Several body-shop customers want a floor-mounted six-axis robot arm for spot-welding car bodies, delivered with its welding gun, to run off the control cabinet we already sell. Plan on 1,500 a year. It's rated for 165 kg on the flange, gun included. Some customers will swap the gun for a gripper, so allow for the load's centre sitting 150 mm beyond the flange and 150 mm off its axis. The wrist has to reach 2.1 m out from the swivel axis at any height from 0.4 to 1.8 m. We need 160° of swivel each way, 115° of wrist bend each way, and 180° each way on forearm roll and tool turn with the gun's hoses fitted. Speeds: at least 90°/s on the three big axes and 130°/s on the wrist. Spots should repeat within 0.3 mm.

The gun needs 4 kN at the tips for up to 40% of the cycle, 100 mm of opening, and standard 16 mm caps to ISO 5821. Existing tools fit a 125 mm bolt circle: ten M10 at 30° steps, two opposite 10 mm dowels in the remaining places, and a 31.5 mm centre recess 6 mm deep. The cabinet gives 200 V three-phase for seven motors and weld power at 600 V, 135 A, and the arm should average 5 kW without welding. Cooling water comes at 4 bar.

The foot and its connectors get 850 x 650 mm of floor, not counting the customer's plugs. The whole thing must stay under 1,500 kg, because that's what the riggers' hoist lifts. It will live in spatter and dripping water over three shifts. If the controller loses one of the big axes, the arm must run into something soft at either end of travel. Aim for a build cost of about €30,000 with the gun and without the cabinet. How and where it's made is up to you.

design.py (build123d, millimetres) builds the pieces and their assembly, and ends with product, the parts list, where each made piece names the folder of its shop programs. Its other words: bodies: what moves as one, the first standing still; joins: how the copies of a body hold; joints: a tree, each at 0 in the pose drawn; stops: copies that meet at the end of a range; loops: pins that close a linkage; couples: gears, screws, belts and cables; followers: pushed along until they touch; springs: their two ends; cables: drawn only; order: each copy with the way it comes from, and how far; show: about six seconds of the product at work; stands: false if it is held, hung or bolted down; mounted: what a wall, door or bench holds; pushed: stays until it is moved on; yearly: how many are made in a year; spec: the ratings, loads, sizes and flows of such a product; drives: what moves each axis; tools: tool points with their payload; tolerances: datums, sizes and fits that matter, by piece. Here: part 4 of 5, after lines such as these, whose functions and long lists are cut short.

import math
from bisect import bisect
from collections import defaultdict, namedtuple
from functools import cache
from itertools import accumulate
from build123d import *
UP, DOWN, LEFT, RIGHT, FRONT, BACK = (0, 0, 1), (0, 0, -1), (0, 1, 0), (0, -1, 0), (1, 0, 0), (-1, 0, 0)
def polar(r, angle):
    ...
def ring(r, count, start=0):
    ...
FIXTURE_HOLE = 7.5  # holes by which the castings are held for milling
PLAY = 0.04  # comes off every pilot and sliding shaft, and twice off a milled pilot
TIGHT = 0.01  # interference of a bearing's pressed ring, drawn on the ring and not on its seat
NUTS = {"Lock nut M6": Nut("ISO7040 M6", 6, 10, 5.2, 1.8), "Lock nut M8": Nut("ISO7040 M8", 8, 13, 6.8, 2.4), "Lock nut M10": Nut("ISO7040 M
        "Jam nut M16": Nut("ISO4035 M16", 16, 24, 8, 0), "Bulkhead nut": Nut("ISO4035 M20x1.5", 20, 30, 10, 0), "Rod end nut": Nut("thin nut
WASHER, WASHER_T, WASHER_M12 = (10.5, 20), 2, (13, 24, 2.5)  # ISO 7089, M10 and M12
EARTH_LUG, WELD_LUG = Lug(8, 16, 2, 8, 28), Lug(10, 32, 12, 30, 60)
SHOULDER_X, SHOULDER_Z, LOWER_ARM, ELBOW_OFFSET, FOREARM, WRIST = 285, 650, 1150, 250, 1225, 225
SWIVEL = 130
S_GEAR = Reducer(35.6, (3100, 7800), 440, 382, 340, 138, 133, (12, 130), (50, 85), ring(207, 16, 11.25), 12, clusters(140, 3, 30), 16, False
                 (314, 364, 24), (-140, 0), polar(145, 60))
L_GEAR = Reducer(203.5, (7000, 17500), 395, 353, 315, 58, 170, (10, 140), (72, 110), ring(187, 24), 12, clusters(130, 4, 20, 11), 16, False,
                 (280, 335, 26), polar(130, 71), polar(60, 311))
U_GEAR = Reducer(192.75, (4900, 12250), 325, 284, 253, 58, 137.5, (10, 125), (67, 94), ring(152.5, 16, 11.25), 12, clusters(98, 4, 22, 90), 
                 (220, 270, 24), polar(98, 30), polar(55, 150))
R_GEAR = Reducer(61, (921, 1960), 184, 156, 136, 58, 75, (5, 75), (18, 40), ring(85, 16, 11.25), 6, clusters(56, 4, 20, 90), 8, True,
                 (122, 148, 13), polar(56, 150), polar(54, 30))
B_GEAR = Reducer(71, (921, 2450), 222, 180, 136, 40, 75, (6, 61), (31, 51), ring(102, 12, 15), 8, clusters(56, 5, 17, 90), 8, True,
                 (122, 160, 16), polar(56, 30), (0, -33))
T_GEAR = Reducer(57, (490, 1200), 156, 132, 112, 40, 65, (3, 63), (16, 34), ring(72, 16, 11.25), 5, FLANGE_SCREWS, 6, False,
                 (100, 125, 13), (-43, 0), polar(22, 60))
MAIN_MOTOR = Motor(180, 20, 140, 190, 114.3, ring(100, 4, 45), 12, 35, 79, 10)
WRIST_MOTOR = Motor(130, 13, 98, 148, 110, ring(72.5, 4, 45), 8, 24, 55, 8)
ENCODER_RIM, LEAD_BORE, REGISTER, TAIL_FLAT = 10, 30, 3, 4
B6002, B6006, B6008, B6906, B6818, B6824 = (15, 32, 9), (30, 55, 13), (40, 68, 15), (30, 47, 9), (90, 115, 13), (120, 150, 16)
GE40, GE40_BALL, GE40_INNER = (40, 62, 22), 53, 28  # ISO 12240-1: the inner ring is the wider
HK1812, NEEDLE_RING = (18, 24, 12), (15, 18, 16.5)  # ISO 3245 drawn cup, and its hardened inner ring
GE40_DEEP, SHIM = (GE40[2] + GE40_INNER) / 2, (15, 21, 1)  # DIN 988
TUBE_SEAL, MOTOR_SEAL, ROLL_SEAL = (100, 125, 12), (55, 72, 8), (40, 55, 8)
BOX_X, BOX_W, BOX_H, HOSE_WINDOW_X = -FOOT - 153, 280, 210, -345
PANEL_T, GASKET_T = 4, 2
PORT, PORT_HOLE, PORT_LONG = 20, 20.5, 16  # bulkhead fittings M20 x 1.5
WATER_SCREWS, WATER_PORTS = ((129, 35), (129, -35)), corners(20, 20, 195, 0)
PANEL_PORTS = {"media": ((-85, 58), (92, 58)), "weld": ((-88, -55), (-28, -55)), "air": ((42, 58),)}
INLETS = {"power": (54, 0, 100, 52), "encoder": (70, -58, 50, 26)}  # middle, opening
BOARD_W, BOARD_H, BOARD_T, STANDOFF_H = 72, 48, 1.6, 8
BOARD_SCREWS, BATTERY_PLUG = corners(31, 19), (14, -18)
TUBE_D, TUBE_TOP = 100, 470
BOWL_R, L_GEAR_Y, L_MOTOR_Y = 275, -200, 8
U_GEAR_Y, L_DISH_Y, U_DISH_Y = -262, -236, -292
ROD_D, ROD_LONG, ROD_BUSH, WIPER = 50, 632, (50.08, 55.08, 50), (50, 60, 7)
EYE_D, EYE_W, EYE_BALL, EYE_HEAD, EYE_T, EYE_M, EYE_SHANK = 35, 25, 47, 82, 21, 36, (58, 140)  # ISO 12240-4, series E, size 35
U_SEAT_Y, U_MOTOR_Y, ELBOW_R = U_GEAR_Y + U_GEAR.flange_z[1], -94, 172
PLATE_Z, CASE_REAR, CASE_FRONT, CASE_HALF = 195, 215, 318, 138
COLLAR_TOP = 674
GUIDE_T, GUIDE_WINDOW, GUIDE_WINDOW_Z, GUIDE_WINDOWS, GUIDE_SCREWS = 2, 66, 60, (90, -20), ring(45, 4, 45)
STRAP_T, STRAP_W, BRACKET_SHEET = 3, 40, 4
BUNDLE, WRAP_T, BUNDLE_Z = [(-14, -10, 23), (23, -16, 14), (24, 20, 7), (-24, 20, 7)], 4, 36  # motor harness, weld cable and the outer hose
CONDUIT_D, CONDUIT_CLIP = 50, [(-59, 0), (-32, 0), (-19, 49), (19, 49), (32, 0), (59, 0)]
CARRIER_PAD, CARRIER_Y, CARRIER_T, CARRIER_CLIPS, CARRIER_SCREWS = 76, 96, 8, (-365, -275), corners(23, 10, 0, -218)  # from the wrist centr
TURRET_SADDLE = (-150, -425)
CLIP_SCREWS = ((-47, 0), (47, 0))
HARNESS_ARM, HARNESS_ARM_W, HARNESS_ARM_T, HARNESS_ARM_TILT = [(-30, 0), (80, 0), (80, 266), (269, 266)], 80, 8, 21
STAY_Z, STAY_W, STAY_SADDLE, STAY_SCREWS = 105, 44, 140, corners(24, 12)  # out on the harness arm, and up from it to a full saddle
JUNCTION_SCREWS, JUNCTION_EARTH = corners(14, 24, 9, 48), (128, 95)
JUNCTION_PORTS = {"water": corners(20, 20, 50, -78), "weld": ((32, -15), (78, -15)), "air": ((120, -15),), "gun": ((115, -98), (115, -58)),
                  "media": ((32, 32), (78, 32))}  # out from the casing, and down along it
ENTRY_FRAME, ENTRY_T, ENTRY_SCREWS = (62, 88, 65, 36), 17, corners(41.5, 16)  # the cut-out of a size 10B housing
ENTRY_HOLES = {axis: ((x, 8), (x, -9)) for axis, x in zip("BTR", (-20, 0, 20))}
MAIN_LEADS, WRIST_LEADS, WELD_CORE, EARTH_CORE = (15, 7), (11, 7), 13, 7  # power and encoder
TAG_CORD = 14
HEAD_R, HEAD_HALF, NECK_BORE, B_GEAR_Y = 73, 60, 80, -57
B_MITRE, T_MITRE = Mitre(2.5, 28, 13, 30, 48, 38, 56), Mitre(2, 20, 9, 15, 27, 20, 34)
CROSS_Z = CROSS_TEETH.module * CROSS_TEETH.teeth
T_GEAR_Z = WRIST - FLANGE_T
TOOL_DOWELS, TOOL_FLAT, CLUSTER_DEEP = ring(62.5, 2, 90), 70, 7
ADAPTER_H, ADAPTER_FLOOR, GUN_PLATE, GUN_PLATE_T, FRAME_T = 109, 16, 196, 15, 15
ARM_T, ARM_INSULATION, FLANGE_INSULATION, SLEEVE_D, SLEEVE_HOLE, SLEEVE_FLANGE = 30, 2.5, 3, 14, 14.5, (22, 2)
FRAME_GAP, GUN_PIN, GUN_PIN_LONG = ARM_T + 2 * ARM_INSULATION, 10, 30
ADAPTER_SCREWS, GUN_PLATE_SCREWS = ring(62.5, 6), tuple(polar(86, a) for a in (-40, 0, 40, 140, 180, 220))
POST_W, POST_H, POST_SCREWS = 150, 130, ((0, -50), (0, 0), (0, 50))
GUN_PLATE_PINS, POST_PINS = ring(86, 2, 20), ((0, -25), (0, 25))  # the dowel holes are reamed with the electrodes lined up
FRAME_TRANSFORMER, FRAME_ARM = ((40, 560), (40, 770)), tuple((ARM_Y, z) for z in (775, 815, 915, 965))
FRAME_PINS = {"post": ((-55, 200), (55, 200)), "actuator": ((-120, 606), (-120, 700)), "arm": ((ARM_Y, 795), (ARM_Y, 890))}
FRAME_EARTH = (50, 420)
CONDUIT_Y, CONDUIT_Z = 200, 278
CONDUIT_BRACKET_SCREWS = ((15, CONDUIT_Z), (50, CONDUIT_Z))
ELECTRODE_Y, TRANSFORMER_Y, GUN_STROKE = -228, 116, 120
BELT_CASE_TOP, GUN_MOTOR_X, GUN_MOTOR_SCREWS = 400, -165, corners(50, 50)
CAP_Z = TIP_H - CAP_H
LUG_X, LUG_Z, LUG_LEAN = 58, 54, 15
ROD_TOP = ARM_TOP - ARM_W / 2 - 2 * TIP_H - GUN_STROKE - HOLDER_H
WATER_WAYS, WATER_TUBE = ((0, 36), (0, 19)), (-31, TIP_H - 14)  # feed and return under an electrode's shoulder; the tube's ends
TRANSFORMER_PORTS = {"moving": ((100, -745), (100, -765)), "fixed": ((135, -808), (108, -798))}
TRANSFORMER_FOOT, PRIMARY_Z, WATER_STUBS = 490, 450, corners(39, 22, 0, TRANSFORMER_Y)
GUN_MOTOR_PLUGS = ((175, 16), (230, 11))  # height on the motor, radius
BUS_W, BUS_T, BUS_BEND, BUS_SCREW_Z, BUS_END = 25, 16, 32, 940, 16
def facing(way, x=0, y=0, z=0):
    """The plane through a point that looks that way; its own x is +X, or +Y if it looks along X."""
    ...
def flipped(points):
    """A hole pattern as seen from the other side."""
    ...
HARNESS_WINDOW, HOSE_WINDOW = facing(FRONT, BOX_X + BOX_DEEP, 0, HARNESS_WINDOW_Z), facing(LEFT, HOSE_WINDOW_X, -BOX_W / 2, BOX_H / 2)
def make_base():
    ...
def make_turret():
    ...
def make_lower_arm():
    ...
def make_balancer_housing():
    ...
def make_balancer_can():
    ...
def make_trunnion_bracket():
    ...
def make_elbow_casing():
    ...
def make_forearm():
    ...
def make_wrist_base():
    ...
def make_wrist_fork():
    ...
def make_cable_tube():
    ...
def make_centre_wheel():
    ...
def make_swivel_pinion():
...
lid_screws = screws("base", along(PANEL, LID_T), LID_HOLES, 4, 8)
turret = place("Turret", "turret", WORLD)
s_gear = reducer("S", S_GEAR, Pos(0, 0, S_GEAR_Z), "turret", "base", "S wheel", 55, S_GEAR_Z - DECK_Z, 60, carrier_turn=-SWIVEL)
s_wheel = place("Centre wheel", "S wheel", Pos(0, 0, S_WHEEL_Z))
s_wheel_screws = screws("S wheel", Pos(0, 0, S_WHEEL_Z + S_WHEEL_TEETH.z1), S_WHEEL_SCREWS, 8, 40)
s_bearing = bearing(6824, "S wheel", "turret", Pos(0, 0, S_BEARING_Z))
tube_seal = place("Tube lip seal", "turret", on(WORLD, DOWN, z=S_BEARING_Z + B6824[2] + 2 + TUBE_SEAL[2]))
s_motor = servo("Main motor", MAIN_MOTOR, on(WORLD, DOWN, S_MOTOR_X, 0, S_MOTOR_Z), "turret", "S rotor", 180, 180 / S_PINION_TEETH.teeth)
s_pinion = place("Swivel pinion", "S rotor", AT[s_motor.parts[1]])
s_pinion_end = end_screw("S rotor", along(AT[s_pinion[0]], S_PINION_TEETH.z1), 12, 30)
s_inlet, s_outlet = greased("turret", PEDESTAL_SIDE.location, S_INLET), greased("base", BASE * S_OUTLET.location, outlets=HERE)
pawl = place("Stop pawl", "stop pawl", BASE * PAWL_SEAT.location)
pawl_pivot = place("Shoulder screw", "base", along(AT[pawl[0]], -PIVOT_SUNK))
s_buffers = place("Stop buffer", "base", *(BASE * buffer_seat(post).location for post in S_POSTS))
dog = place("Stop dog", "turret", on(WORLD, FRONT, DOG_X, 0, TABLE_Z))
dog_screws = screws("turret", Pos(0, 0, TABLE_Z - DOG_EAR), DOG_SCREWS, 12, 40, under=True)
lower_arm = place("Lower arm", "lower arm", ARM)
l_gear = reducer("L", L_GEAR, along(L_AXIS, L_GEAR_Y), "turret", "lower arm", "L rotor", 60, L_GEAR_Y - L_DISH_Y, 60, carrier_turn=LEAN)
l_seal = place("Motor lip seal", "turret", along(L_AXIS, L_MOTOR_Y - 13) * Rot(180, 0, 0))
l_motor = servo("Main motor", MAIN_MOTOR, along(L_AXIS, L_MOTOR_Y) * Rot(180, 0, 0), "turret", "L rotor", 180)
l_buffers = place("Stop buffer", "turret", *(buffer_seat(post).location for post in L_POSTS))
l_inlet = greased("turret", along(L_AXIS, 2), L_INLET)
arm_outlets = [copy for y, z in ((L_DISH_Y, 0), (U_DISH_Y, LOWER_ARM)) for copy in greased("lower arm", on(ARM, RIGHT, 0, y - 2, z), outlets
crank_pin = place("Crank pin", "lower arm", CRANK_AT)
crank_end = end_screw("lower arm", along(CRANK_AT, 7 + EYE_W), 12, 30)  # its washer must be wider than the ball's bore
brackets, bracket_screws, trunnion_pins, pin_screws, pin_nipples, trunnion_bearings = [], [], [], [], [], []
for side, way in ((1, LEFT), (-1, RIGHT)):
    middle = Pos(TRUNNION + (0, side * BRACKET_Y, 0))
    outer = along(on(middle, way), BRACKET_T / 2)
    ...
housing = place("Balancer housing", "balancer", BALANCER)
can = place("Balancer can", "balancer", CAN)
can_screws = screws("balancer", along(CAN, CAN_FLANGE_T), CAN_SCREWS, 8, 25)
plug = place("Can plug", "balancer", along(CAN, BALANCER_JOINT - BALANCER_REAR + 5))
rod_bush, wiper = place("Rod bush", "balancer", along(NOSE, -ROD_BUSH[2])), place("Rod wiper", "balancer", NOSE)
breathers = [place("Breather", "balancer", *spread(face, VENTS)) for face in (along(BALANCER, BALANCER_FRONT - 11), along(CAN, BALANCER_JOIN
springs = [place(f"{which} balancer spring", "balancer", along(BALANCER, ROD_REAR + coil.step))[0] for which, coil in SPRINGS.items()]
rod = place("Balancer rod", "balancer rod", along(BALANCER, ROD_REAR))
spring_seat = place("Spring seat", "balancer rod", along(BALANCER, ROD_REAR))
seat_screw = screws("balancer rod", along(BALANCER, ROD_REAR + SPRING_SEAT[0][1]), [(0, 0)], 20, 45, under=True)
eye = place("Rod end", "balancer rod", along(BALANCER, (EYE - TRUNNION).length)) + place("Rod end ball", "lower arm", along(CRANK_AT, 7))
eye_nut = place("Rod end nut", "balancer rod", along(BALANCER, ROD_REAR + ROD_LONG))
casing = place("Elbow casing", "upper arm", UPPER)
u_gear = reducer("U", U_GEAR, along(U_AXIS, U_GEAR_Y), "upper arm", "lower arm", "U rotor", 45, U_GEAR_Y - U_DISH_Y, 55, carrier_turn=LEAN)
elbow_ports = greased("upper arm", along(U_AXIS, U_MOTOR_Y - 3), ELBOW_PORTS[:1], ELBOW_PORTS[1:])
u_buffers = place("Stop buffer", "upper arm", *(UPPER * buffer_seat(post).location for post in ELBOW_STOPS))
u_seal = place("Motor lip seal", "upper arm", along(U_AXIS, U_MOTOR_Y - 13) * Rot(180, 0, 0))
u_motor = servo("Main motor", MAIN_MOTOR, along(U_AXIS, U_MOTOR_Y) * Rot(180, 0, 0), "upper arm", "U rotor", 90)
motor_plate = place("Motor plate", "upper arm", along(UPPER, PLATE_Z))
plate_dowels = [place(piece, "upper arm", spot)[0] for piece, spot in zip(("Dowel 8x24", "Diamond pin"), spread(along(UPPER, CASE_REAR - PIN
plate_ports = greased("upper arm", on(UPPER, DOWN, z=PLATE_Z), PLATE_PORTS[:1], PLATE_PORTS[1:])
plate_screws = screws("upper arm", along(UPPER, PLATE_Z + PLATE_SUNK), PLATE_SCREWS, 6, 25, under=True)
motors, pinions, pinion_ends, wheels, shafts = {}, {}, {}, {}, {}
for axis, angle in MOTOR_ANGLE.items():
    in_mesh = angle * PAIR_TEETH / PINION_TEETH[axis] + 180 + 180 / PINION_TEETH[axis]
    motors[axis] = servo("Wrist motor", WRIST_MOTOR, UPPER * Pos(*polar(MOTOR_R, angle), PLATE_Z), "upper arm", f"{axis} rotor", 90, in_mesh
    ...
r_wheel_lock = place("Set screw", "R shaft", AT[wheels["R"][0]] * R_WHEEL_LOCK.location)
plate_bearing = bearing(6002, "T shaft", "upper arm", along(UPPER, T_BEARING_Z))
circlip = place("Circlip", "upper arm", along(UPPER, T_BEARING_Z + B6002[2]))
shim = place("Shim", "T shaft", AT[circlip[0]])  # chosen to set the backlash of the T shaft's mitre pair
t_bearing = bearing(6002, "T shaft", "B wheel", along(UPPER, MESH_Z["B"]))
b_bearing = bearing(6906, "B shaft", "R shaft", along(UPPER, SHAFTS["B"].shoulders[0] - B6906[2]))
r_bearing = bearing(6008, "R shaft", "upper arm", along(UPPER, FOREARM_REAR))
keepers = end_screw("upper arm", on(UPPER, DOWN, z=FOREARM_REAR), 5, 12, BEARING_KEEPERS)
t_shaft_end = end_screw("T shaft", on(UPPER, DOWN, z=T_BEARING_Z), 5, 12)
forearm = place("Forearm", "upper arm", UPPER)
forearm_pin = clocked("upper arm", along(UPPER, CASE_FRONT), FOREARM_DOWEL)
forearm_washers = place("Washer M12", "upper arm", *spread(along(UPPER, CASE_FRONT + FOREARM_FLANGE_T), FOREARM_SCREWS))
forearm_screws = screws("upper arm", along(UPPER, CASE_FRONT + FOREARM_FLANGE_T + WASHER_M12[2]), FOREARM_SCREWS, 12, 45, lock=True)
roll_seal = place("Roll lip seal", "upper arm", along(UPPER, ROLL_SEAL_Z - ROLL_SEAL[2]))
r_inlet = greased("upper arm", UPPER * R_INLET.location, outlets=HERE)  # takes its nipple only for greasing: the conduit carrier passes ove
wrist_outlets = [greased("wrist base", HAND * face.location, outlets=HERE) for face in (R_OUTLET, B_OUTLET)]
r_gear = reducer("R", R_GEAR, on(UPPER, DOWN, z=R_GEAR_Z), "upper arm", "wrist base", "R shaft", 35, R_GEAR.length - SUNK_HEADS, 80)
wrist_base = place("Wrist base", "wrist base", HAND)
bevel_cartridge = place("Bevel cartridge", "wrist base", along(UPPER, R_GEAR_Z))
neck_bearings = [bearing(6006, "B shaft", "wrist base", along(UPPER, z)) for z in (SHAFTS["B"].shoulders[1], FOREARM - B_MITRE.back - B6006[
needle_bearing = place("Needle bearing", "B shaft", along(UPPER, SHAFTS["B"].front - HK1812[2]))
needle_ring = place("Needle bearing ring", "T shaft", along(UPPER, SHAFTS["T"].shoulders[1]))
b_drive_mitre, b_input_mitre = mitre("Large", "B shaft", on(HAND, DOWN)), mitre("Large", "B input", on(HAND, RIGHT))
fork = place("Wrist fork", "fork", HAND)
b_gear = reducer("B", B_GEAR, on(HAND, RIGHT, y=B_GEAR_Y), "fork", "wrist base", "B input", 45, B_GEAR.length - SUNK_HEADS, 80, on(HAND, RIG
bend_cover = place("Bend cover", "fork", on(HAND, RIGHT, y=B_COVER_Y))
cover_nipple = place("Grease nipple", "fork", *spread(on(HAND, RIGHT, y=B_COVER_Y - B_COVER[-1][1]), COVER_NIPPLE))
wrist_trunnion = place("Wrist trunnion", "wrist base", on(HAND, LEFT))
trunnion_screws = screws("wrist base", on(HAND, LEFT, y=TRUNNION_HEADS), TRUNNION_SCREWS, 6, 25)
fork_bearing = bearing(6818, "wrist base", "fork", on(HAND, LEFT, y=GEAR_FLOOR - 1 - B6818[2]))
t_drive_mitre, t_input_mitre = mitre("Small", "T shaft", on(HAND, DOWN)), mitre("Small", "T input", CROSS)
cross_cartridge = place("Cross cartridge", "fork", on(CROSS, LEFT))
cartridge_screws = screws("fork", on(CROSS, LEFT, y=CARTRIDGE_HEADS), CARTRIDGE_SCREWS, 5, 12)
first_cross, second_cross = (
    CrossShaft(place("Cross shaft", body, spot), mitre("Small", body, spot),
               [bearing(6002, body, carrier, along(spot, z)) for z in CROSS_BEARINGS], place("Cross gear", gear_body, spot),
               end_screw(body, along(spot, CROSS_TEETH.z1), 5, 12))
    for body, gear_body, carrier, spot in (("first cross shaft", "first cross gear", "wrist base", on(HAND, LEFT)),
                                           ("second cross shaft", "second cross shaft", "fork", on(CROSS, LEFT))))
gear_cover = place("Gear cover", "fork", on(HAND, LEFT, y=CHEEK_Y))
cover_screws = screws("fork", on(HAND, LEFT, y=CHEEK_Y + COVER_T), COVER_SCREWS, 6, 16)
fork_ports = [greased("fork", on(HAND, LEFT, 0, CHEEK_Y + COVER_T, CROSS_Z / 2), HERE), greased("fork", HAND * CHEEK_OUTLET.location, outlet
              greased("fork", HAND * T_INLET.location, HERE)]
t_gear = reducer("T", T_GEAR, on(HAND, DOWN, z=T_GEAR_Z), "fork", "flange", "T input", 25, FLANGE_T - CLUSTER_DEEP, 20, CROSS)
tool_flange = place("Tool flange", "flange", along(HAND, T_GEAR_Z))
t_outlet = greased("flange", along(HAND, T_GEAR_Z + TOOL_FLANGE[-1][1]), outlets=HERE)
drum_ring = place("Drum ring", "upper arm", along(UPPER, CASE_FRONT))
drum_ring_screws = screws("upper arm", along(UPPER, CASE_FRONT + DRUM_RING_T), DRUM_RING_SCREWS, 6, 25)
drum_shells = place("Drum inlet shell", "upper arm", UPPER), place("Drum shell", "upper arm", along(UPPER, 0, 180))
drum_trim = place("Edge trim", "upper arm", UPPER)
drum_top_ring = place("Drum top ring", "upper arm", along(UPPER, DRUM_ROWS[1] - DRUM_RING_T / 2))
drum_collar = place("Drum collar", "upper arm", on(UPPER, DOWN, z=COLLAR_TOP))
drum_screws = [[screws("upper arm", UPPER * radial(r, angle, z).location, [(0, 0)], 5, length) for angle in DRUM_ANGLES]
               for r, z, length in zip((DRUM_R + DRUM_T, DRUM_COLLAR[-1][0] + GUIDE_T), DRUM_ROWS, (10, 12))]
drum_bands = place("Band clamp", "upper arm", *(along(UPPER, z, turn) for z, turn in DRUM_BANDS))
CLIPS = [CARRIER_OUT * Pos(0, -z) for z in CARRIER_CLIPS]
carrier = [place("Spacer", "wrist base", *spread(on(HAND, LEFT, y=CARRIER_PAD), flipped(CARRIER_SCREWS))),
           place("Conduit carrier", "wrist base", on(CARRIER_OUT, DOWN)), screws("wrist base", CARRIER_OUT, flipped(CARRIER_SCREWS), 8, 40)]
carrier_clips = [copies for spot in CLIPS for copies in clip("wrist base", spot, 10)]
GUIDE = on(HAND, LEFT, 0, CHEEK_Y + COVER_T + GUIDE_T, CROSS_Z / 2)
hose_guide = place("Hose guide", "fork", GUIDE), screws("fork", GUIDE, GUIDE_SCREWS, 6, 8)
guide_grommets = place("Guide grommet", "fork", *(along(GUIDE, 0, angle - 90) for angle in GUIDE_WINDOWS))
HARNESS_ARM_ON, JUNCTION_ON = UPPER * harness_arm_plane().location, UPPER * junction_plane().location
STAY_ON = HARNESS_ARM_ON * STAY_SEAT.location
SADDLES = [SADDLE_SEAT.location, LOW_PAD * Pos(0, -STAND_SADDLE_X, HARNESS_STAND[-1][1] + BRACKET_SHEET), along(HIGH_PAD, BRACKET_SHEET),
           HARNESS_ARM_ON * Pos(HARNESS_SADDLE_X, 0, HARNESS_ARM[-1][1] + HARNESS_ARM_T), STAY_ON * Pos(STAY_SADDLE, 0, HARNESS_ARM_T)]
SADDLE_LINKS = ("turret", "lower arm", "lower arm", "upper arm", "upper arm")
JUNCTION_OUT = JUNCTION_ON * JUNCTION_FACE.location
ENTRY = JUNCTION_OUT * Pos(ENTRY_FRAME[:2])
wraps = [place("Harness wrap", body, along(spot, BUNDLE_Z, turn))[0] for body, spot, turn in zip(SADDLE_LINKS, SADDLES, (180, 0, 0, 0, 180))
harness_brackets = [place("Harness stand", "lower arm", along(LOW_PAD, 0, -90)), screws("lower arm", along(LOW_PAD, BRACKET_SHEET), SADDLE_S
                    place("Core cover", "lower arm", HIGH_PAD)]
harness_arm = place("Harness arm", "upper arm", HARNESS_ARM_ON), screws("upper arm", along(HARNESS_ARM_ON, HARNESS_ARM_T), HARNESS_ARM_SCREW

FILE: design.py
harness_stay = [place("Harness stay", "upper arm", STAY_ON), screws("upper arm", along(STAY_ON, -HARNESS_ARM_T), STAY_SCREWS, 8, 30, under=True),
                place("Lock nut M8", "upper arm", *spread(along(STAY_ON, HARNESS_ARM_T), STAY_SCREWS))]
saddles = [saddle(*sizes) for sizes in zip(SADDLE_LINKS, SADDLES, (16, 20, 20, 25, 25), (0, BRACKET_SHEET, 0, HARNESS_ARM_T, HARNESS_ARM_T))]
junction_plate = place("Junction plate", "upper arm", JUNCTION_ON), screws("upper arm", along(JUNCTION_ON, BRACKET_SHEET), JUNCTION_SCREWS, 8, 16)
FITTINGS = {"water": "Hose union", "air": "Hose union", "gun": "Round socket", "media": "Round socket", "weld": "Weld power gland"}
junction_fittings = [*(copies for kind, piece in FITTINGS.items() for copies in bulkheads(piece, "upper arm", JUNCTION_OUT, JUNCTION_PORTS[kind])),
                     place("Cable entry frame", "upper arm", ENTRY), screws("upper arm", along(ENTRY, ENTRY_T), ENTRY_SCREWS, 5, 25)]
TAG = UPPER * Plane(origin=(45, 25, -85), x_dir=(0, 0.45, -0.3), z_dir=(0.75, -0.36, -0.54)).location
tag = place("Cable tag", "upper arm", TAG)
ARM_EARTH = along(on(JUNCTION_OUT, DOWN, *JUNCTION_EARTH, -BRACKET_SHEET), 0, 90)
ONWARD_EARTH = along(JUNCTION_OUT * Pos(JUNCTION_EARTH), 0, -90)
arm_earth = [place("Earth lug", "upper arm", ARM_EARTH), place("Earth lug", "upper arm", ONWARD_EARTH),
             screws("upper arm", along(ARM_EARTH, EARTH_LUG.t), [(0, 0)], EARTH_LUG.m, 20), nuts("Lock nut M8", "upper arm", ARM_EARTH, [(0, 0)], BRACKET_SHEET + EARTH_LUG.t)]

# Gun
gun_dowel = place("Dowel 10x24", "flange", GUN * Pos(*TOOL_DOWELS[0], -12))
adapter = place("Gun adapter", "flange", GUN)
adapter_screws = screws("flange", along(GUN, ADAPTER_FLOOR), ADAPTER_SCREWS, 10, 30)
flange_insulator = place("Flange insulator", "flange", along(GUN, ADAPTER_H))
gun_plate = place("Gun plate", "flange", along(GUN, POST_Z - GUN_PLATE_T))
gun_plate_screws = [place("Insulating bush", "flange", *spread(along(GUN, POST_Z), GUN_PLATE_SCREWS)),
                    *bolted("flange", along(GUN, POST_Z + SLEEVE_FLANGE[1]), GUN_PLATE_SCREWS, 45)]
gun_plate_pins = place("Ceramic dowel", "flange", *spread(along(GUN, POST_Z - GUN_PIN_LONG), GUN_PLATE_PINS))
post = place("Gun post", "flange", GUN)
post_screws = screws("flange", AT[gun_plate[0]], POST_SCREWS, 12, 35, under=True)
post_pins = place("Dowel 10x30", "flange", *spread(AT[gun_plate[0]], POST_PINS))
FRAME_OUT = FRAME_GAP / 2 + FRAME_T
frames = [place("Gun frame", "flange", on(GUN, FRONT, x)) for x in (-FRAME_OUT, FRAME_GAP / 2)]
frame_bolts = bolted("flange", on(GUN, BACK, -FRAME_OUT), flipped(FRAME_BOLTS), 90)
frame_nuts = [place(piece, "flange", *spread(on(GUN, FRONT, FRAME_OUT + x), FRAME_BOLTS)) for piece, x in (("Washer M10", 0), ("Lock nut M10", WASHER_T))]
PIN_PAIRS = {"post": ["Dowel 10x30"] * 2, "actuator": ["Dowel 10x30", "Diamond pin 10x30"], "arm": ["Ceramic dowel"] * 2}
frame_pins = [place(piece, "flange", spot)[0] for part, points in FRAME_PINS.items()
              for piece, spot in zip(PIN_PAIRS[part], spread(on(GUN, FRONT, FRAME_OUT - GUN_PIN_LONG), points))]
GUN_EARTH = on(GUN, FRONT, FRAME_OUT, *FRAME_EARTH)
gun_earth = place("Earth lug", "flange", GUN_EARTH), screws("flange", along(GUN_EARTH, EARTH_LUG.t), HERE, EARTH_LUG.m, 16)
transformer = place("Weld transformer", "flange", GUN)
ROD_AT = GUN * Pos(0, ELECTRODE_Y, ROD_TOP)
actuator = place("Gun actuator", "flange", GUN) + place("Gun actuator rod", "electrode", ROD_AT) + place("Gun motor", "flange", GUN)
gun_motor_screws = screws("flange", GUN * GUN_MOTOR_SEAT.offset(14).location, GUN_MOTOR_SCREWS, 6, 25)
electrode_arm = place("Electrode arm", "flange", GUN)
arm_insulators = [place("Arm insulator", "flange", on(GUN, FRONT, x)) for x in (-FRAME_GAP / 2, ARM_T / 2)]
arm_sleeves = place("Insulating sleeve", "flange", *spread(on(GUN, FRONT, -FRAME_GAP / 2), FRAME_ARM))
holder = place("Electrode holder", "electrode", ROD_AT)
jam_nut = place("Jam nut M16", "electrode", along(ROD_AT, -NUTS["Jam nut M16"].high))
Tip = namedtuple("Tip", "tube electrode cap elbows supply")
tips = {kind: Tip(place("Water tube", body, frame * at.face.location), place("Electrode", body, frame * at.face.location),
                  place("Electrode cap", body, along(frame * at.face.location, CAP_Z)),
                  place("Hose elbow", body, *(along(spot, 0, turns[0]) for spot in spread(frame * at.side.location, WATER_WAYS))),
                  place("Hose elbow", "flange", *(along(spot, 0, turns[1]) for spot in spread(GUN * TRANSFORMER_SIDE.location, TRANSFORMER_PORTS[kind]))))
        for kind, body, frame, at, turns in (("moving", "electrode", ROD_AT, HOLDER_SEAT, (0, 180)), ("fixed", "flange", GUN, ARM_SEAT, (180, 230)))}
bus_bar = place("Bus bar", "flange", GUN)
bus_screws = [copies for end in (BUS_POLE, BUS_ARM) for copies in bolted("flange", GUN * end.offset(BUS_T).location, [(0, 0)], 30)]
JUMPER_ENDS = (("flange", along(GUN * POLE_LUG.location, 0, 180 - LUG_LEAN)), ("electrode", along(ROD_AT * HOLDER_LUG.location, 0, LUG_LEAN)))
jumper_lugs = [copies for body, spot in JUMPER_ENDS for copies in (place("Weld lug", body, spot), *bolted(body, along(spot, WELD_LUG.t), [(0, 0)], 30))]
CONDUIT_ON = on(GUN, FRONT, -FRAME_OUT - BRACKET_SHEET)
CLIP = CONDUIT_ON * Pos(CONDUIT_Y, CONDUIT_Z) * Rot(180, 0, 0)
conduit_clamp = [place("Conduit bracket", "flange", CONDUIT_ON), screws("flange", CONDUIT_ON, CONDUIT_BRACKET_SCREWS, 8, 16, under=True),
                 *clip("flange", CLIP, 16)]
clip_nuts = nuts("Lock nut M6", "flange", CLIP, CLIP_SCREWS, BRACKET_SHEET)


# ---------------------------------------------------------------- Order of assembly
def put(copies, way=None, travel=120):
    """A step; the copies come from along their own z axis unless a way is given."""
    return {"put": copies, "from": list(Plane(AT[copies[0]]).z_dir if way is None else way), "travel": travel}


def each(*sets, way=None, travel=100):
    return [put(copies, way, travel) for copies in sets]


def singly(copies, travel=60):
    return each(*([copy] for copy in copies), travel=travel)


def aside(name, way, travel, first, *steps):
    """A group that is built on the bench and then put on."""
    return [{"group": name, "steps": [{"put": first}, *steps]}, put([f"@{name}"], way, travel)]


def sealed(name, unit, way, *steps):
    """A reducer gets its O-ring, and what its input carries, before it goes in."""
    return aside(name, way, 220, unit.parts, put(unit.o_ring, -Vector(way)), *steps)


def motored(name, motor, *steps):
    """A motor gets its brake, its encoder and what its shaft carries, and is then screwed on."""
    back = -Plane(AT[motor.parts[0]]).z_dir
    return [*aside(name, back, 150, motor.parts, *each(*motor.rear, way=back), *steps), put(motor.screws, travel=420)]


def fitted(pair):
    """A mitre gear slides on from its apex and is locked."""
    return [put(pair[0], -Plane(AT[pair[0][0]]).z_dir, 50), put(pair[1], travel=20)]


def cross_unit(name, cartridge, cross):
    return aside(name, LEFT, 120, cartridge, put(cross.bearings[0], RIGHT), put(cross.shaft), put(cross.bearings[1], LEFT), *fitted(cross.mitre))


ORDER = [
    {"put": base}, *each(cable_tube, s_gear.pin, way=UP), put(s_outlet), *singly(s_buffers, 30), *each(pawl, pawl_pivot),
    # The centre wheel lies on the press's table to take its bearing; the outer ring, whose load stands still, then slides into the turret and floats there
    *aside("turret", UP, 300, turret, put(tube_seal, DOWN, 160),
           *sealed("S reducer", s_gear, DOWN, *aside("centre wheel", UP, 100, s_wheel, put(s_bearing)), put(s_wheel_screws)),
           *each(s_gear.case_screws, dog, dog_screws, way=DOWN)),
    put(s_gear.out_screws, travel=80),
    *motored("S motor", s_motor, *each(s_pinion, *s_pinion_end)), *each(s_inlet, l_inlet),
    *sealed("L reducer", l_gear, RIGHT), put(l_gear.case_screws), put(l_seal, LEFT), *motored("L motor", l_motor), *singly(l_buffers, 22),
    *aside("lower arm", RIGHT, 140, lower_arm, put(l_gear.pin + u_gear.pin, LEFT)), *each(l_gear.out_screws, crank_pin, arm_outlets),
    *aside("elbow", LEFT, 150, casing, *singly(u_buffers, 120), *sealed("U reducer", u_gear, RIGHT), put(u_gear.case_screws), *each(u_seal, elbow_ports, way=LEFT),
           *motored("U motor", u_motor)),
    put(u_gear.out_screws), *each(drum_ring, drum_ring_screws, forearm_pin, way=UP),
    *aside("forearm", UP, 200, wrist_base, put(r_gear.pin, DOWN), *each(*wrist_outlets),
           *aside("bevel unit", DOWN, 260, bevel_cartridge, put(neck_bearings[0], DOWN), put(neck_bearings[1]), put(shafts["B"], DOWN, 220), *fitted(b_drive_mitre),
                  *aside("T shaft", UP, 1020, shafts["T"], *each(needle_ring, needle_bearing), *fitted(t_drive_mitre))),
           *aside("R reducer", DOWN, 800, r_gear.parts, put(r_gear.o_ring)), put(r_gear.out_screws), put(shafts["R"], DOWN, 800),
           *aside("forearm tube", DOWN, 800, forearm, *each(roll_seal, r_inlet)), *singly(r_gear.case_screws),
           put(r_bearing, DOWN), *each(*keepers), *each(wheels["R"], b_bearing, way=DOWN, travel=120), put(r_wheel_lock),
           *each(wheels["B"], t_bearing, wheels["T"], way=DOWN)),
    *singly(forearm_washers + forearm_screws), *each(plate_dowels, shim, way=DOWN, travel=30),
    *aside("motor plate", DOWN, 30, motor_plate, *each(plate_bearing, circlip, travel=30)), *each(plate_screws, *t_shaft_end, plate_ports, travel=40),
    *(step for axis in "RBT" for step in motored(f"{axis} motor", motors[axis], *each(pinions[axis], *pinion_ends[axis]))),
    put(drum_shells[0], LEFT), put(drum_shells[1], RIGHT), *singly(drum_bands, 820), *each(*drum_screws[0], travel=20),
    *each(drum_top_ring, drum_collar, way=UP, travel=720), *each(*drum_screws[1], travel=20), {"put": drum_trim + tag, "in_place": "wound"},
    put(fork, UP, 220), *cross_unit("wrist trunnion", wrist_trunnion, first_cross), *each(trunnion_screws, fork_bearing),
    put(b_gear.pin, RIGHT), *sealed("B reducer", b_gear, RIGHT, *fitted(b_input_mitre)), *each(b_gear.out_screws, bend_cover, b_gear.case_screws, cover_nipple),
    *cross_unit("cross cartridge", cross_cartridge, second_cross), put(cartridge_screws),
    *each(first_cross.gear, *first_cross.end, second_cross.gear, *second_cross.end, gear_cover, cover_screws, *fork_ports),
    *sealed("T reducer", t_gear, UP, *fitted(t_input_mitre)), put(t_gear.case_screws),
    *aside("tool flange", UP, 100, tool_flange, put(t_gear.pin, DOWN), put(t_outlet)), put(t_gear.out_screws),
    *each(brackets[0], bracket_screws[0], travel=60),
    # Through the plug's hole a jack holds the rod out against the springs until its eye is on the crank pin
    *aside("balancer", RIGHT, 400, housing, *each(*trunnion_bearings, rod_bush, wiper), put(springs, -PULL, 400),
           *aside("balancer rod", -PULL, 700, rod, put(spring_seat, -PULL), put(seat_screw)), *each(can, can_screws, *breathers, travel=160),
           *aside("rod end", PULL, 160, eye, put(eye_nut, -PULL))),
    put(brackets[1], RIGHT), put(bracket_screws[1], travel=60), *each(*trunnion_pins, *pin_screws, *pin_nipples, *crank_end, plug),
    put(grommets[0], BOX_WAY, 220), *each(grommets[1], *earth, gasket), *aside("connector plate", BOX_WAY, 100, panel, *each(*panel_fittings, travel=40)),
    *each(panel_screws, *water_inlets, travel=40),
    *aside("battery lid", BOX_WAY, 80, lid, *each(standoffs, board, board_screws)), put(lid_screws),
    *each(*harness_brackets, travel=40), *aside("harness arm", RIGHT, 60, harness_arm[0], *each(*harness_stay, travel=220)), put(harness_arm[1], travel=40),
    {"put": wraps, "in_place": "wound"}, *each(*sum(saddles, []), *junction_plate, *junction_fittings, *arm_earth, *hose_guide, travel=40),
    *(put([copy], Plane(AT[copy]).y_dir, 40) for copy in guide_grommets), *each(*carrier, *carrier_clips, way=LEFT, travel=40),
    *each(gun_dowel, adapter, adapter_screws, flange_insulator, travel=140),
    *aside("gun", UP, 60, post, put(gun_plate, DOWN), *each(post_screws, post_pins, way=DOWN), put(frames[0], BACK), put(transformer, LEFT), put(actuator, RIGHT),
           *each(arm_insulators[0], electrode_arm, arm_sleeves, arm_insulators[1], frames[1], way=FRONT),
           *each(*frame_bolts, *frame_nuts, frame_pins, *gun_earth, travel=92), put(gun_motor_screws, travel=300),
           *each(jam_nut, holder, *tips["moving"], *tips["fixed"], travel=62), *each(bus_bar, *bus_screws, *jumper_lugs, travel=160),
           *each(*conduit_clamp, way=BACK, travel=50), put(clip_nuts, travel=30)),
    *each(*gun_plate_screws, gun_plate_pins, travel=50),
]


# ---------------------------------------------------------------- Cables
Stop = namedtuple("Stop", "body at way out")
GREY, JET, RED, NAVY, GREEN = "#6d6a6a rubber", "black rubber", "#b5122e rubber", "#1f3fae rubber", "#8fb92a rubber"


def via(body, frame, at=(0, 0, 0), way=None, out=UP):
    """A point on a cable's way, in a link's frame; out is the side on which a bundle carries its hoses."""
    turn = Rot(*frame.orientation)
    return Stop(body, (frame * Pos(at)).position, way and (turn * Pos(way)).position.normalized(), (turn * Pos(out)).position)


def path(body, frame, *points):
    return [via(body, frame, at) for at in points]


def headed(stops):
    """Where no way is given, the cable follows the circle through a point and its neighbours."""
    def tangent(a, b, c):
        return ((b - a) / (b - a).length ** 2 + (c - b) / (c - b).length ** 2).normalized()
    return [stop._replace(way=stop.way or tangent(stops[k - 1].at, stop.at, stops[k + 1].at)) for k, stop in enumerate(stops)]


def beside(stops, u, v):
    sides = [stop.way.cross(stop.out).normalized() for stop in stops]
    return [stop._replace(at=stop.at + side * u + side.cross(stop.way) * v) for stop, side in zip(stops, sides)]


def untwisted(stops):
    """Carries the first point's outer side along the way."""
    stops = headed(stops)
    for k, stop in enumerate(stops[1:]):
        last = stops[k]
        stops[k + 1] = stop._replace(out=last.out - (last.way + stop.way) * (last.out.dot(stop.way) / (1 + last.way.dot(stop.way))))
    return stops


def cable(d, finish, *stops):
    return {"d": d, "finish": finish, "through": [[stop.body, list(stop.at), list(stop.way)] for stop in headed(stops)]}


def behind_panel(x, y, deep=PORT_LONG):
    return via("base", PANEL, (x, y, -deep), DOWN)


def junction(x, y, z, way=UP):
    return via("upper arm", JUNCTION_OUT, (x, y, z), way)


def plugged(body, spot):
    return via(body, spot, way=DOWN)


# Through the hollow S axis, round the S motor, under the balancer, up the lower arm, in a free bow past the elbow, and round the drum.
# The lines aren't clamped between the base's plate and the turret's saddle, so over 2 m of them share the twist of S
CLAMPED = (0, 0, BUNDLE_Z)
RISER = [via("base", BASE, HARNESS_WINDOW.offset(12).origin, (1, 0, -0.05)), via("base", BASE, (-122, 0, 98), FRONT), via("base", BASE, (0, 0, 220), UP, BACK),
         via("turret", Rot(0, 0, -SWIVEL / 2), (0, 0, 345), UP, BACK), via("turret", WORLD, (0, 0, TUBE_TOP), UP, BACK)]
HARNESS = headed([
    *RISER, via("turret", WORLD, (-16, 55, 599), (-0.2, 1, 1), BACK),
    via("turret", WORLD, (-149, 184, 665), (-1, 0.25, -0.2), (0, -1, 1)), *path("turret", WORLD, (-316, 136, 560), (-420, -30, 503)),
    via("turret", WORLD, (-450, -250, 490), RIGHT), via("turret", WORLD, (-275, TURRET_SADDLE[1], 489), FRONT), via("turret", SADDLES[0], CLAMPED, RIGHT),
    via("turret", WORLD, (0, -450, 520), (1, -0.15, 0.05)), via("turret", WORLD, (200, -470, 520), FRONT, (0, -1, 1)),
    via("lower arm", WORLD, (380, -460, 700), UP, RIGHT), via("lower arm", SADDLES[1], CLAMPED, LEFT), via("lower arm", SADDLES[2], CLAMPED, LEFT),
    via("lower arm", ARM, (-150, -530, LOWER_ARM - 70), (-0.2, -0.3, 1), RIGHT), via("upper arm", SADDLES[3], CLAMPED, LEFT),
    via("upper arm", UPPER, (153, -387, 328), (-0.2, 0.8, 0.6), (0.62, -0.45, 0.64)), via("upper arm", SADDLES[4], CLAMPED, RIGHT),
    via("upper arm", UPPER, (140, -116, 372), (0.3, 1, 0), FRONT), via("upper arm", UPPER, (180, 0, 372), (0.25, 1, 0), FRONT),
    via("upper arm", UPPER, (190, 80, 368), LEFT, FRONT)])
POWER_AT, ENCODER_AT = (Vector(INLETS[kind][:2]) for kind in ("power", "encoder"))
POWER_PINS, ENCODER_PINS = ([behind_panel(at.X + pitch * (k % 4 - 1.5), at.Y + pitch * (k // 4 - 0.5), 14) for k in range(8)]
                            for at, pitch in ((POWER_AT, 22), (ENCODER_AT, 11)))
PINS = dict(zip(("R", "B", "U", "L", "T", "gun", "S", "spare"), zip(POWER_PINS, ENCODER_PINS)))
EARTH_PIN, BATTERY_PIN = PINS["spare"]
SLEEVE, WELD_SLEEVE = BUNDLE[:2]
HOSE_RUNS = list(zip((NAVY, RED, NAVY, RED), (8, -8, -24, 24), WATER_PORTS, JUNCTION_PORTS["water"]))


def inside(sleeve_at, offset=(0, 0)):
    return beside(HARNESS, sleeve_at[0] + offset[0], sleeve_at[1] + offset[1])


CABLES = [
    cable(2 * SLEEVE[2], GREY, *inside(SLEEVE)), cable(2 * WELD_SLEEVE[2], JET, *inside(WELD_SLEEVE)),
    *(cable(WELD_CORE, JET, behind_panel(*start), *inside(WELD_SLEEVE, offset), junction(*end, -PORT_LONG))
      for start, offset, end in zip(PANEL_PORTS["weld"], ring(WELD_CORE / 2, 2), JUNCTION_PORTS["weld"])),
    *(cable(14, colour, behind_panel(*start, PORT_LONG - PANEL_T), via("base", BASE, (HOSE_WINDOW_X + (start[0] - 195) / 2, -BOX_W / 2, BOX_H / 2 + start[1] / 2), (0.4, 1, 0)),
            *beside(HARNESS, u, 20), junction(*end, -PORT_LONG)) for colour, u, start, end in HOSE_RUNS),
    cable(3, RED, BATTERY_PIN, *path("base", PANEL, (0, -25, -55)), via("base", LID, (*BATTERY_PLUG, STANDOFF_H + BOARD_T), DOWN)),
]

for d, start, offset, points, end in zip(
        MAIN_LEADS * 2, PINS["S"] + PINS["L"], ((0, 36), (-37, 12), (35, 4), (3, -38)),
        ([(-110, 130, 640), (-297, 139, 634), (-359, 59, 631)], [(-100, 125, 690), (-250, 110, 700), (-305, 45, 695)],
         [(-50, -45, 640), (-35, 40, 740), (30, 150, 700)], [(20, 70, 530), (60, 190, 600)]), s_motor.plugs + l_motor.plugs):
    CABLES += [cable(d, JET, start, *beside(RISER, *offset), *path("turret", WORLD, *points), plugged("turret", end))]

# In the grey sleeve: the U motor's lead in the middle; round it four motor leads, two user cables and the air line; between these five encoder leads and the earth wire
THICK, THIN = ([inside(SLEEVE, at) for at in ring(r, 7, start)] for r, start in ((13.3, 0), (19.4, 180 / 7)))
ARM_EARTH_MOUTH = ARM_EARTH * lug_mouth(EARTH_LUG).location
CABLES += [
    *(cable(10, colour, behind_panel(*start), *core, junction(*end, -PORT_LONG)) for colour, start, core, end in
      zip((JET, JET, NAVY), PANEL_PORTS["media"] + PANEL_PORTS["air"], THICK[4:], JUNCTION_PORTS["media"] + JUNCTION_PORTS["air"])),
    *(cable(d, JET, start, *core, junction(*end, -PORT_LONG)) for d, start, core, end in zip(WRIST_LEADS, PINS["gun"], (THICK[3], THIN[3]), JUNCTION_PORTS["gun"])),
    *(cable(d, JET, start, *core, *path("upper arm", UPPER, *loop), plugged("upper arm", end)) for d, start, core, loop, end in
      zip(MAIN_LEADS, PINS["U"], (inside(SLEEVE), THIN[4]), ([(215, 150, 315), (245, 100, 225)], [(210, 175, 300), (240, 150, 190)]), u_motor.plugs)),
    cable(EARTH_CORE, GREEN, EARTH_PIN, *path("base", BASE, (-340, 5, 150), (-280, 40, 170)), plugged("base", EARTH * lug_mouth(EARTH_LUG).location)),
    cable(EARTH_CORE, GREEN, EARTH_PIN, *THIN[5], *path("upper arm", UPPER, (155, 195, 355), (70, 255, 325)), plugged("upper arm", ARM_EARTH_MOUTH)),
]

# Through the entry frame and in loops under the wrist motors; then through each brake to the winding
for k, (axis, motor) in enumerate(motors.items()):
    for d, start, core, hole, spot in zip(WRIST_LEADS, PINS[axis], (THICK[k], THIN[k]), ENTRY_HOLES[axis], motor.plugs):
        x, y, z = (UPPER.inverse() * spot).position
        turn = 45 - hole[1]
        bow = [via("upper arm", ENTRY, (*hole, z), UP) for z in (-BRACKET_SHEET, ENTRY_T)] + [via("upper arm", ENTRY, (hole[0], hole[1] + turn, ENTRY_T + turn), LEFT)]
        lane = CASE_HALF + ENTRY_FRAME[0] + hole[0]
        lowest = via("upper arm", TAG, way=UP) if spot is motors["R"].plugs[1] else via("upper arm", UPPER, ((x + 50) / 2, (y + lane) / 2 - 10, -62 - 6 * k))
        CABLES += [cable(d, JET, start, *core, *bow, via("upper arm", UPPER, (45 + hole[1], lane - 15, 45)), lowest, plugged("upper arm", spot))]
CABLES += [cable(1.5, JET, *(via("upper arm", TAG, (0, y, 0), RIGHT) for y in (0, -TAG_CORD - 2)))]  # the tag's cord
for motor, size in ((s_motor, MAIN_MOTOR), (l_motor, MAIN_MOTOR), (u_motor, MAIN_MOTOR), *((motor, WRIST_MOTOR) for motor in motors.values())):
    link = "turret" if motor in (s_motor, l_motor) else "upper arm"
    CABLES += [cable(8, JET, *(via(link, AT[motor.parts[0]] * lead_bore(size).location, (0, 0, z), UP) for z in (-LEAD_BORE, 0)))]

# In the drum the gun's lines are laced together, and double back in a loop that rolls round the forearm at half the angle of R, led by the carrier.
# From the drum's mouth they run in a conduit, 55 % full, which slides through the hose guide; a bow of 1.2 m takes up bend and turn
COIL_R, COIL_LEGS, COIL_BEND, MOUTH_R, GUIDE_MOUTH = 105, (390, 570), 300, 96, 104


def coiled(body, angle, z, round_way, rise, r=COIL_R):
    return via(body, UPPER, (*polar(r, angle), z), (*polar(round_way, angle + 90), rise))


def clipped(body, spot):
    return [via(body, spot, (0, side * STRAP_W / 2, CONDUIT_CLIP[2][1] / 2), RIGHT) for side in (1, -1)]


LOOP_R = (COIL_LEGS[1] - COIL_LEGS[0]) / 2
ROLLING_LOOP = [coiled("upper arm", COIL_BEND + math.degrees(out / COIL_R), COIL_LEGS[0] + LOOP_R + up, -up, out) for out, up in ring(LOOP_R, 8, -90)[:5]]
IN_DRUM = [via("upper arm", UPPER, (-COIL_R, 100, COIL_LEGS[0]), RIGHT), *(coiled("upper arm", angle, COIL_LEGS[0], 1, 0) for angle in range(180, COIL_BEND, 40)),
           *ROLLING_LOOP, *(coiled("upper arm", angle, COIL_LEGS[1], -1, 0) for angle in range(COIL_BEND - 37, 150, -37)),
           coiled("wrist base", 108, COIL_LEGS[1] + 32, -1, 1, MOUTH_R + 2)]
CONDUIT = [coiled("wrist base", 90, COLLAR_TOP - 10, 0, 1, MOUTH_R), *(stop for spot in CLIPS for stop in clipped("wrist base", spot)),
           *(via("fork", GUIDE, (*polar(GUIDE_MOUTH, angle), GUIDE_WINDOW_Z), (*polar(way, angle), 0)) for angle, way in zip(GUIDE_WINDOWS, (-1, 1))),
           *path("fork", HAND, (255, 235, 105), (345, 375, 115), (355, 485, 240)), *path("flange", HAND, (260, 465, 370), (140, 350, 365), (15, 245, 345)),
           *clipped("flange", CLIP)]
# Beyond the clip its lines go once round the gun, tied together
DRESS = untwisted([*IN_DRUM, *CONDUIT, via("flange", GUN, (20, 165, 385), (1, -0.6, 0.1)), *path("flange", GUN, (125, 24, 345), (85, -140, 270), (-85, -125, 235)),
                   via("flange", GUN, (-115, 10, 262), (0.3, 1, 0.5))])
LINES = [beside(DRESS, *at) for at in ((0, 0), *(polar(13.3, angle) for angle in (0, 53, 98, 143, 188, 236, 277, 311)))]
GUN_EARTH_MOUTH = GUN_EARTH * lug_mouth(EARTH_LUG).location
CABLES += [
    cable(CONDUIT_D, JET, *CONDUIT),
    *(cable(WELD_CORE, JET, junction(*start, 36), *line, via("flange", GUN, (x, TRANSFORMER_Y, PRIMARY_Z), UP))
      for start, line, x in zip(JUNCTION_PORTS["weld"], LINES, (-10, 10))),
    *(cable(10, JET, junction(*start, 26), *line, via("flange", GUN, (end[0] / 3 - 55, end[1] / 2 + 40, 365)), via("flange", GUN, (*end, PRIMARY_Z + 20), UP))
      for start, line, end in zip(JUNCTION_PORTS["water"], LINES[2:], WATER_STUBS)),
    *(cable(d, JET, junction(*start, 30), *line, *path("flange", GUN, (-110, 75 - d, 390), (-135, 0, BELT_CASE_TOP + z - 60)),
            via("flange", GUN, (GUN_MOTOR_X, ELECTRODE_Y + 90, BELT_CASE_TOP + z), RIGHT))
      for d, start, line, (z, r) in zip(WRIST_LEADS, JUNCTION_PORTS["gun"], LINES[6:], GUN_MOTOR_PLUGS)),
    cable(EARTH_CORE, GREEN, via("upper arm", ONWARD_EARTH * lug_mouth(EARTH_LUG).location, way=UP), *path("upper arm", UPPER, (-40, 225, 345)),
          *LINES[8][:len(IN_DRUM + CONDUIT) + 1], plugged("flange", GUN_EARTH_MOUTH)),
    # The insulated jumper from the transformer's outer pole to the moving electrode, and water to and from both electrodes
    cable(28, JET, *(via(body, spot * lug_mouth(WELD_LUG).location, way=way) for (body, spot), way in zip(JUMPER_ENDS, (UP, DOWN)))),
    *(cable(8, JET, via("flange", AT[tips[kind].supply[k]] * ELBOW_MOUTH.location, way=UP), via("flange", GUN, bows[k]),
            plugged(body, AT[tips[kind].elbows[k]] * ELBOW_MOUTH.location))
      for kind, body, bows in (("moving", "electrode", ((-80, -60, 830), (-80, -60, 848))), ("fixed", "flange", ((-50, -50, 1015), (-50, -65, 1000))))
      for k in (0, 1)),
]

if __name__ == "__main__":
    assembly = Compound(children=[
        AT["Base-1"] * make_base(),  # Base-1
        AT["Cable tube-1"] * make_cable_tube(),  # Cable tube-1
        AT["Harness grommet-1"] * make_grommet("Harness"),  # Harness grommet-1
        AT["Hose grommet-1"] * make_grommet("Hose"),  # Hose grommet-1
        *[at * lug(EARTH_LUG) for at in PLACES["Earth lug"]],  # Earth lug
        AT["Panel gasket-1"] * make_panel_gasket(),  # Panel gasket-1
        AT["Connector plate-1"] * make_connector_plate(),  # Connector plate-1
        *[at * fitting(27, 26) for at in PLACES["Hose union"]],  # Hose union
        *[at * nut("Bulkhead nut") for at in PLACES["Bulkhead nut"]],  # Bulkhead nut
        *[at * fitting(32, 30) for at in PLACES["Round socket"]],  # Round socket
        *[at * fitting(38, 36) for at in PLACES["Weld power gland"]],  # Weld power gland
        AT["Power inlet-1"] * inlet("power"),  # Power inlet-1
        AT["Encoder inlet-1"] * inlet("encoder"),  # Encoder inlet-1
        AT["Water plate-1"] * make_water_plate(),  # Water plate-1
        AT["Battery lid-1"] * make_battery_lid(),  # Battery lid-1
        *[at * sleeve(3, 4.2, STANDOFF_H) for at in PLACES["Standoff"]],  # Standoff
        AT["Battery board-1"] * make_battery_board(),  # Battery board-1
        AT["Turret-1"] * make_turret(),  # Turret-1
        AT["S reducer case-1"] * reducer_case(S_GEAR),  # S reducer case-1
        AT["S reducer carrier-1"] * reducer_carrier(S_GEAR),  # S reducer carrier-1
        AT["S reducer input gear-1"] * swivel_input(),  # S reducer input gear-1
        *[at * sleeve(*S_GEAR.bearing) for at in PLACES["S reducer main bearing"]],  # S reducer main bearing
        AT["S reducer O ring-1"] * o_ring(S_GEAR),  # S reducer O ring-1
        *[at * diamond_pin() for at in PLACES["Diamond pin"]],  # Diamond pin
        AT["Centre wheel-1"] * make_centre_wheel(),  # Centre wheel-1
        AT["Bearing 6824 inner ring-1"] * inner_ring(*B6824),  # Bearing 6824 inner ring-1
        AT["Bearing 6824 outer ring-1"] * outer_ring(*B6824),  # Bearing 6824 outer ring-1
        AT["Tube lip seal-1"] * lip_seal(*TUBE_SEAL),  # Tube lip seal-1
        *[at * motor_stator(MAIN_MOTOR) for at in PLACES["Main motor stator"]],  # Main motor stator
        *[at * motor_rotor(MAIN_MOTOR) for at in PLACES["Main motor rotor"]],  # Main motor rotor
        *[at * motor_brake(MAIN_MOTOR) for at in PLACES["Main motor brake"]],  # Main motor brake
        *[at * motor_brake_disc(MAIN_MOTOR) for at in PLACES["Main motor brake disc"]],  # Main motor brake disc
        *[at * motor_encoder(MAIN_MOTOR) for at in PLACES["Main motor encoder"]],  # Main motor encoder
        *[at * encoder_disc() for at in PLACES["Main motor encoder disc"]],  # Main motor encoder disc
        AT["Swivel pinion-1"] * make_swivel_pinion(),  # Swivel pinion-1
        *[at * sleeve(*WASHERS[12]) for at in PLACES["End washer M12"]],  # End washer M12
        *[at * grease_nipple() for at in PLACES["Grease nipple"]],  # Grease nipple
        *[at * grease_plug() for at in PLACES["Grease plug"]],  # Grease plug
        AT["Stop pawl-1"] * make_stop_pawl(),  # Stop pawl-1
        AT["Shoulder screw-1"] * shoulder_screw(),  # Shoulder screw-1
        *[at * stop_buffer() for at in PLACES["Stop buffer"]],  # Stop buffer
        AT["Stop dog-1"] * make_stop_dog(),  # Stop dog-1
        AT["Lower arm-1"] * make_lower_arm(),  # Lower arm-1
        AT["L reducer case-1"] * reducer_case(L_GEAR),  # L reducer case-1
        AT["L reducer carrier-1"] * reducer_carrier(L_GEAR),  # L reducer carrier-1
        AT["L reducer input gear-1"] * plug_in_input(L_GEAR, L_MOTOR_Y - L_GEAR_Y),  # L reducer input gear-1
        *[at * sleeve(*L_GEAR.bearing) for at in PLACES["L reducer main bearing"]],  # L reducer main bearing
        AT["L reducer O ring-1"] * o_ring(L_GEAR),  # L reducer O ring-1
        *[at * lip_seal(*MOTOR_SEAL) for at in PLACES["Motor lip seal"]],  # Motor lip seal
        AT["Crank pin-1"] * make_crank_pin(),  # Crank pin-1
        *[at * make_trunnion_bracket() for at in PLACES["Trunnion bracket"]],  # Trunnion bracket
        *[at * make_trunnion_pin() for at in PLACES["Trunnion pin"]],  # Trunnion pin
        *[at * joint_ball(GE40[0], GE40_BALL, GE40_INNER) for at in PLACES["Bearing GE40 inner ring"]],  # Bearing GE40 inner ring
        *[at * joint_socket(GE40[1] + 4 * TIGHT, GE40_BALL, GE40[2]) for at in PLACES["Bearing GE40 outer ring"]],  # Bearing GE40 outer ring
        AT["Balancer housing-1"] * make_balancer_housing(),  # Balancer housing-1
        AT["Balancer can-1"] * make_balancer_can(),  # Balancer can-1
        AT["Can plug-1"] * can_plug(),  # Can plug-1
        AT["Rod bush-1"] * sleeve(*ROD_BUSH),  # Rod bush-1
        AT["Rod wiper-1"] * lip_seal(*WIPER),  # Rod wiper-1
        *[at * sleeve(0, FIXTURE_HOLE + 0.2, 8) for at in PLACES["Breather"]],  # Breather
        AT["Outer balancer spring-1"] * make_balancer_spring("Outer"),  # Outer balancer spring-1
        AT["Middle balancer spring-1"] * make_balancer_spring("Middle"),  # Middle balancer spring-1
        AT["Inner balancer spring-1"] * make_balancer_spring("Inner"),  # Inner balancer spring-1
        AT["Balancer rod-1"] * make_balancer_rod(),  # Balancer rod-1
        AT["Spring seat-1"] * make_spring_seat(),  # Spring seat-1
        AT["Rod end-1"] * rod_end(),  # Rod end-1
        AT["Rod end ball-1"] * joint_ball(EYE_D, EYE_BALL, EYE_W),  # Rod end ball-1
        AT["Rod end nut-1"] * nut("Rod end nut"),  # Rod end nut-1
        AT["Elbow casing-1"] * make_elbow_casing(),  # Elbow casing-1
        AT["U reducer case-1"] * reducer_case(U_GEAR),  # U reducer case-1
        AT["U reducer carrier-1"] * reducer_carrier(U_GEAR),  # U reducer carrier-1
        AT["U reducer input gear-1"] * plug_in_input(U_GEAR, U_MOTOR_Y - U_GEAR_Y),  # U reducer input gear-1
        *[at * sleeve(*U_GEAR.bearing) for at in PLACES["U reducer main bearing"]],  # U reducer main bearing
        AT["U reducer O ring-1"] * o_ring(U_GEAR),  # U reducer O ring-1
        AT["Motor plate-1"] * make_motor_plate(),  # Motor plate-1
        AT["Dowel 8x24-1"] * sleeve(0, 8 + TIGHT, 24),  # Dowel 8x24-1
        *[at * motor_stator(WRIST_MOTOR) for at in PLACES["Wrist motor stator"]],  # Wrist motor stator
        *[at * motor_rotor(WRIST_MOTOR) for at in PLACES["Wrist motor rotor"]],  # Wrist motor rotor
        *[at * motor_brake(WRIST_MOTOR) for at in PLACES["Wrist motor brake"]],  # Wrist motor brake
        *[at * motor_brake_disc(WRIST_MOTOR) for at in PLACES["Wrist motor brake disc"]],  # Wrist motor brake disc
        *[at * motor_encoder(WRIST_MOTOR) for at in PLACES["Wrist motor encoder"]],  # Wrist motor encoder
        *[at * encoder_disc() for at in PLACES["Wrist motor encoder disc"]],  # Wrist motor encoder disc
        AT["R pinion-1"] * make_wrist_pinion("R"),  # R pinion-1
        *[at * sleeve(*WASHERS[8]) for at in PLACES["End washer M8"]],  # End washer M8
        AT["R wheel-1"] * make_wrist_wheel("R"),  # R wheel-1
        AT["R drive shaft-1"] * make_drive_shaft("R"),  # R drive shaft-1
        AT["B pinion-1"] * make_wrist_pinion("B"),  # B pinion-1
        AT["B wheel-1"] * make_wrist_wheel("B"),  # B wheel-1
        AT["B drive shaft-1"] * make_drive_shaft("B"),  # B drive shaft-1
        AT["T pinion-1"] * make_wrist_pinion("T"),  # T pinion-1
        AT["T wheel-1"] * make_wrist_wheel("T"),  # T wheel-1
        AT["T drive shaft-1"] * make_drive_shaft("T"),  # T drive shaft-1
        *[at * set_screw() for at in PLACES["Set screw"]],  # Set screw
        *[at * inner_ring(*B6002) for at in PLACES["Bearing 6002 inner ring"]],  # Bearing 6002 inner ring
        *[at * outer_ring(*B6002) for at in PLACES["Bearing 6002 outer ring"]],  # Bearing 6002 outer ring
        AT["Circlip-1"] * bore_circlip(),  # Circlip-1
        AT["Shim-1"] * sleeve(*SHIM),  # Shim-1
        AT["Bearing 6906 inner ring-1"] * inner_ring(*B6906),  # Bearing 6906 inner ring-1
        AT["Bearing 6906 outer ring-1"] * outer_ring(*B6906),  # Bearing 6906 outer ring-1
        AT["Bearing 6008 inner ring-1"] * inner_ring(*B6008),  # Bearing 6008 inner ring-1
        AT["Bearing 6008 outer ring-1"] * outer_ring(*B6008),  # Bearing 6008 outer ring-1
        *[at * sleeve(*WASHERS[5]) for at in PLACES["End washer M5"]],  # End washer M5
        AT["Forearm-1"] * make_forearm(),  # Forearm-1
        *[at * sleeve(*WASHER_M12) for at in PLACES["Washer M12"]],  # Washer M12
        AT["Roll lip seal-1"] * lip_seal(*ROLL_SEAL),  # Roll lip seal-1
        AT["R reducer case-1"] * reducer_case(R_GEAR),  # R reducer case-1
        AT["R reducer carrier-1"] * reducer_carrier(R_GEAR),  # R reducer carrier-1
        AT["R reducer input gear-1"] * roll_input(),  # R reducer input gear-1
        *[at * sleeve(*R_GEAR.bearing) for at in PLACES["R reducer main bearing"]],  # R reducer main bearing
        AT["R reducer O ring-1"] * o_ring(R_GEAR),  # R reducer O ring-1
        AT["Wrist base-1"] * make_wrist_base(),  # Wrist base-1
        AT["Bevel cartridge-1"] * make_bevel_cartridge(),  # Bevel cartridge-1
        *[at * inner_ring(*B6006) for at in PLACES["Bearing 6006 inner ring"]],  # Bearing 6006 inner ring
        *[at * outer_ring(*B6006) for at in PLACES["Bearing 6006 outer ring"]],  # Bearing 6006 outer ring
        AT["Needle bearing-1"] * sleeve(HK1812[0] + PLAY, HK1812[1] + 5 * TIGHT, HK1812[2]),  # Needle bearing-1
        AT["Needle bearing ring-1"] * sleeve(NEEDLE_RING[0] - TIGHT, *NEEDLE_RING[1:]),  # Needle bearing ring-1
        *[at * mitre_gear(B_MITRE) for at in PLACES["Large mitre gear"]],  # Large mitre gear
        AT["Wrist fork-1"] * make_wrist_fork(),  # Wrist fork-1
        AT["B reducer case-1"] * reducer_case(B_GEAR),  # B reducer case-1
        AT["B reducer carrier-1"] * reducer_carrier(B_GEAR),  # B reducer carrier-1
        AT["B reducer input gear-1"] * stub_input(B_GEAR, B_MITRE, facing(UP, z=-B_GEAR_Y), 83),  # B reducer input gear-1
        *[at * sleeve(*B_GEAR.bearing) for at in PLACES["B reducer main bearing"]],  # B reducer main bearing

        AT["B reducer O ring-1"] * o_ring(B_GEAR),  # B reducer O ring-1
        AT["Bend cover-1"] * make_bend_cover(),  # Bend cover-1
        AT["Wrist trunnion-1"] * make_wrist_trunnion(),  # Wrist trunnion-1
        AT["Bearing 6818 inner ring-1"] * inner_ring(*B6818),  # Bearing 6818 inner ring-1
        AT["Bearing 6818 outer ring-1"] * outer_ring(*B6818, TIGHT),  # Bearing 6818 outer ring-1
        *[at * mitre_gear(T_MITRE) for at in PLACES["Small mitre gear"]],  # Small mitre gear
        AT["Cross cartridge-1"] * make_cross_cartridge(),  # Cross cartridge-1
        *[at * make_cross_shaft() for at in PLACES["Cross shaft"]],  # Cross shaft
        *[at * make_cross_gear() for at in PLACES["Cross gear"]],  # Cross gear
        AT["Gear cover-1"] * make_gear_cover(),  # Gear cover-1
        AT["T reducer case-1"] * reducer_case(T_GEAR),  # T reducer case-1
        AT["T reducer carrier-1"] * reducer_carrier(T_GEAR),  # T reducer carrier-1
        AT["T reducer input gear-1"] * stub_input(T_GEAR, T_MITRE, facing(DOWN, z=T_GEAR_Z - CROSS_Z), 58),  # T reducer input gear-1
        *[at * sleeve(*T_GEAR.bearing) for at in PLACES["T reducer main bearing"]],  # T reducer main bearing
        AT["T reducer O ring-1"] * o_ring(T_GEAR),  # T reducer O ring-1
        AT["Tool flange-1"] * make_tool_flange(),  # Tool flange-1
        AT["Drum ring-1"] * make_drum_ring(),  # Drum ring-1
        AT["Drum inlet shell-1"] * make_drum_shell(True),  # Drum inlet shell-1
        AT["Drum shell-1"] * make_drum_shell(False),  # Drum shell-1
        AT["Edge trim-1"] * edge_trim(),  # Edge trim-1
        AT["Drum top ring-1"] * make_drum_top_ring(),  # Drum top ring-1
        AT["Drum collar-1"] * make_drum_collar(),  # Drum collar-1
        *[at * band_clamp() for at in PLACES["Band clamp"]],  # Band clamp
        *[at * sleeve(8.4, 16, CARRIER_Y - CARRIER_PAD) for at in PLACES["Spacer"]],  # Spacer
        AT["Conduit carrier-1"] * make_conduit_carrier(),  # Conduit carrier-1
        *[at * make_conduit_clip() for at in PLACES["Conduit clip"]],  # Conduit clip
        AT["Hose guide-1"] * make_hose_guide(),  # Hose guide-1
        *[at * guide_grommet() for at in PLACES["Guide grommet"]],  # Guide grommet
        *[at * harness_wrap() for at in PLACES["Harness wrap"]],  # Harness wrap
        AT["Harness stand-1"] * make_harness_stand(),  # Harness stand-1
        AT["Core cover-1"] * make_core_cover(),  # Core cover-1
        AT["Harness arm-1"] * make_harness_arm(),  # Harness arm-1
        AT["Harness stay-1"] * make_harness_stay(),  # Harness stay-1
        *[at * nut("Lock nut M8") for at in PLACES["Lock nut M8"]],  # Lock nut M8
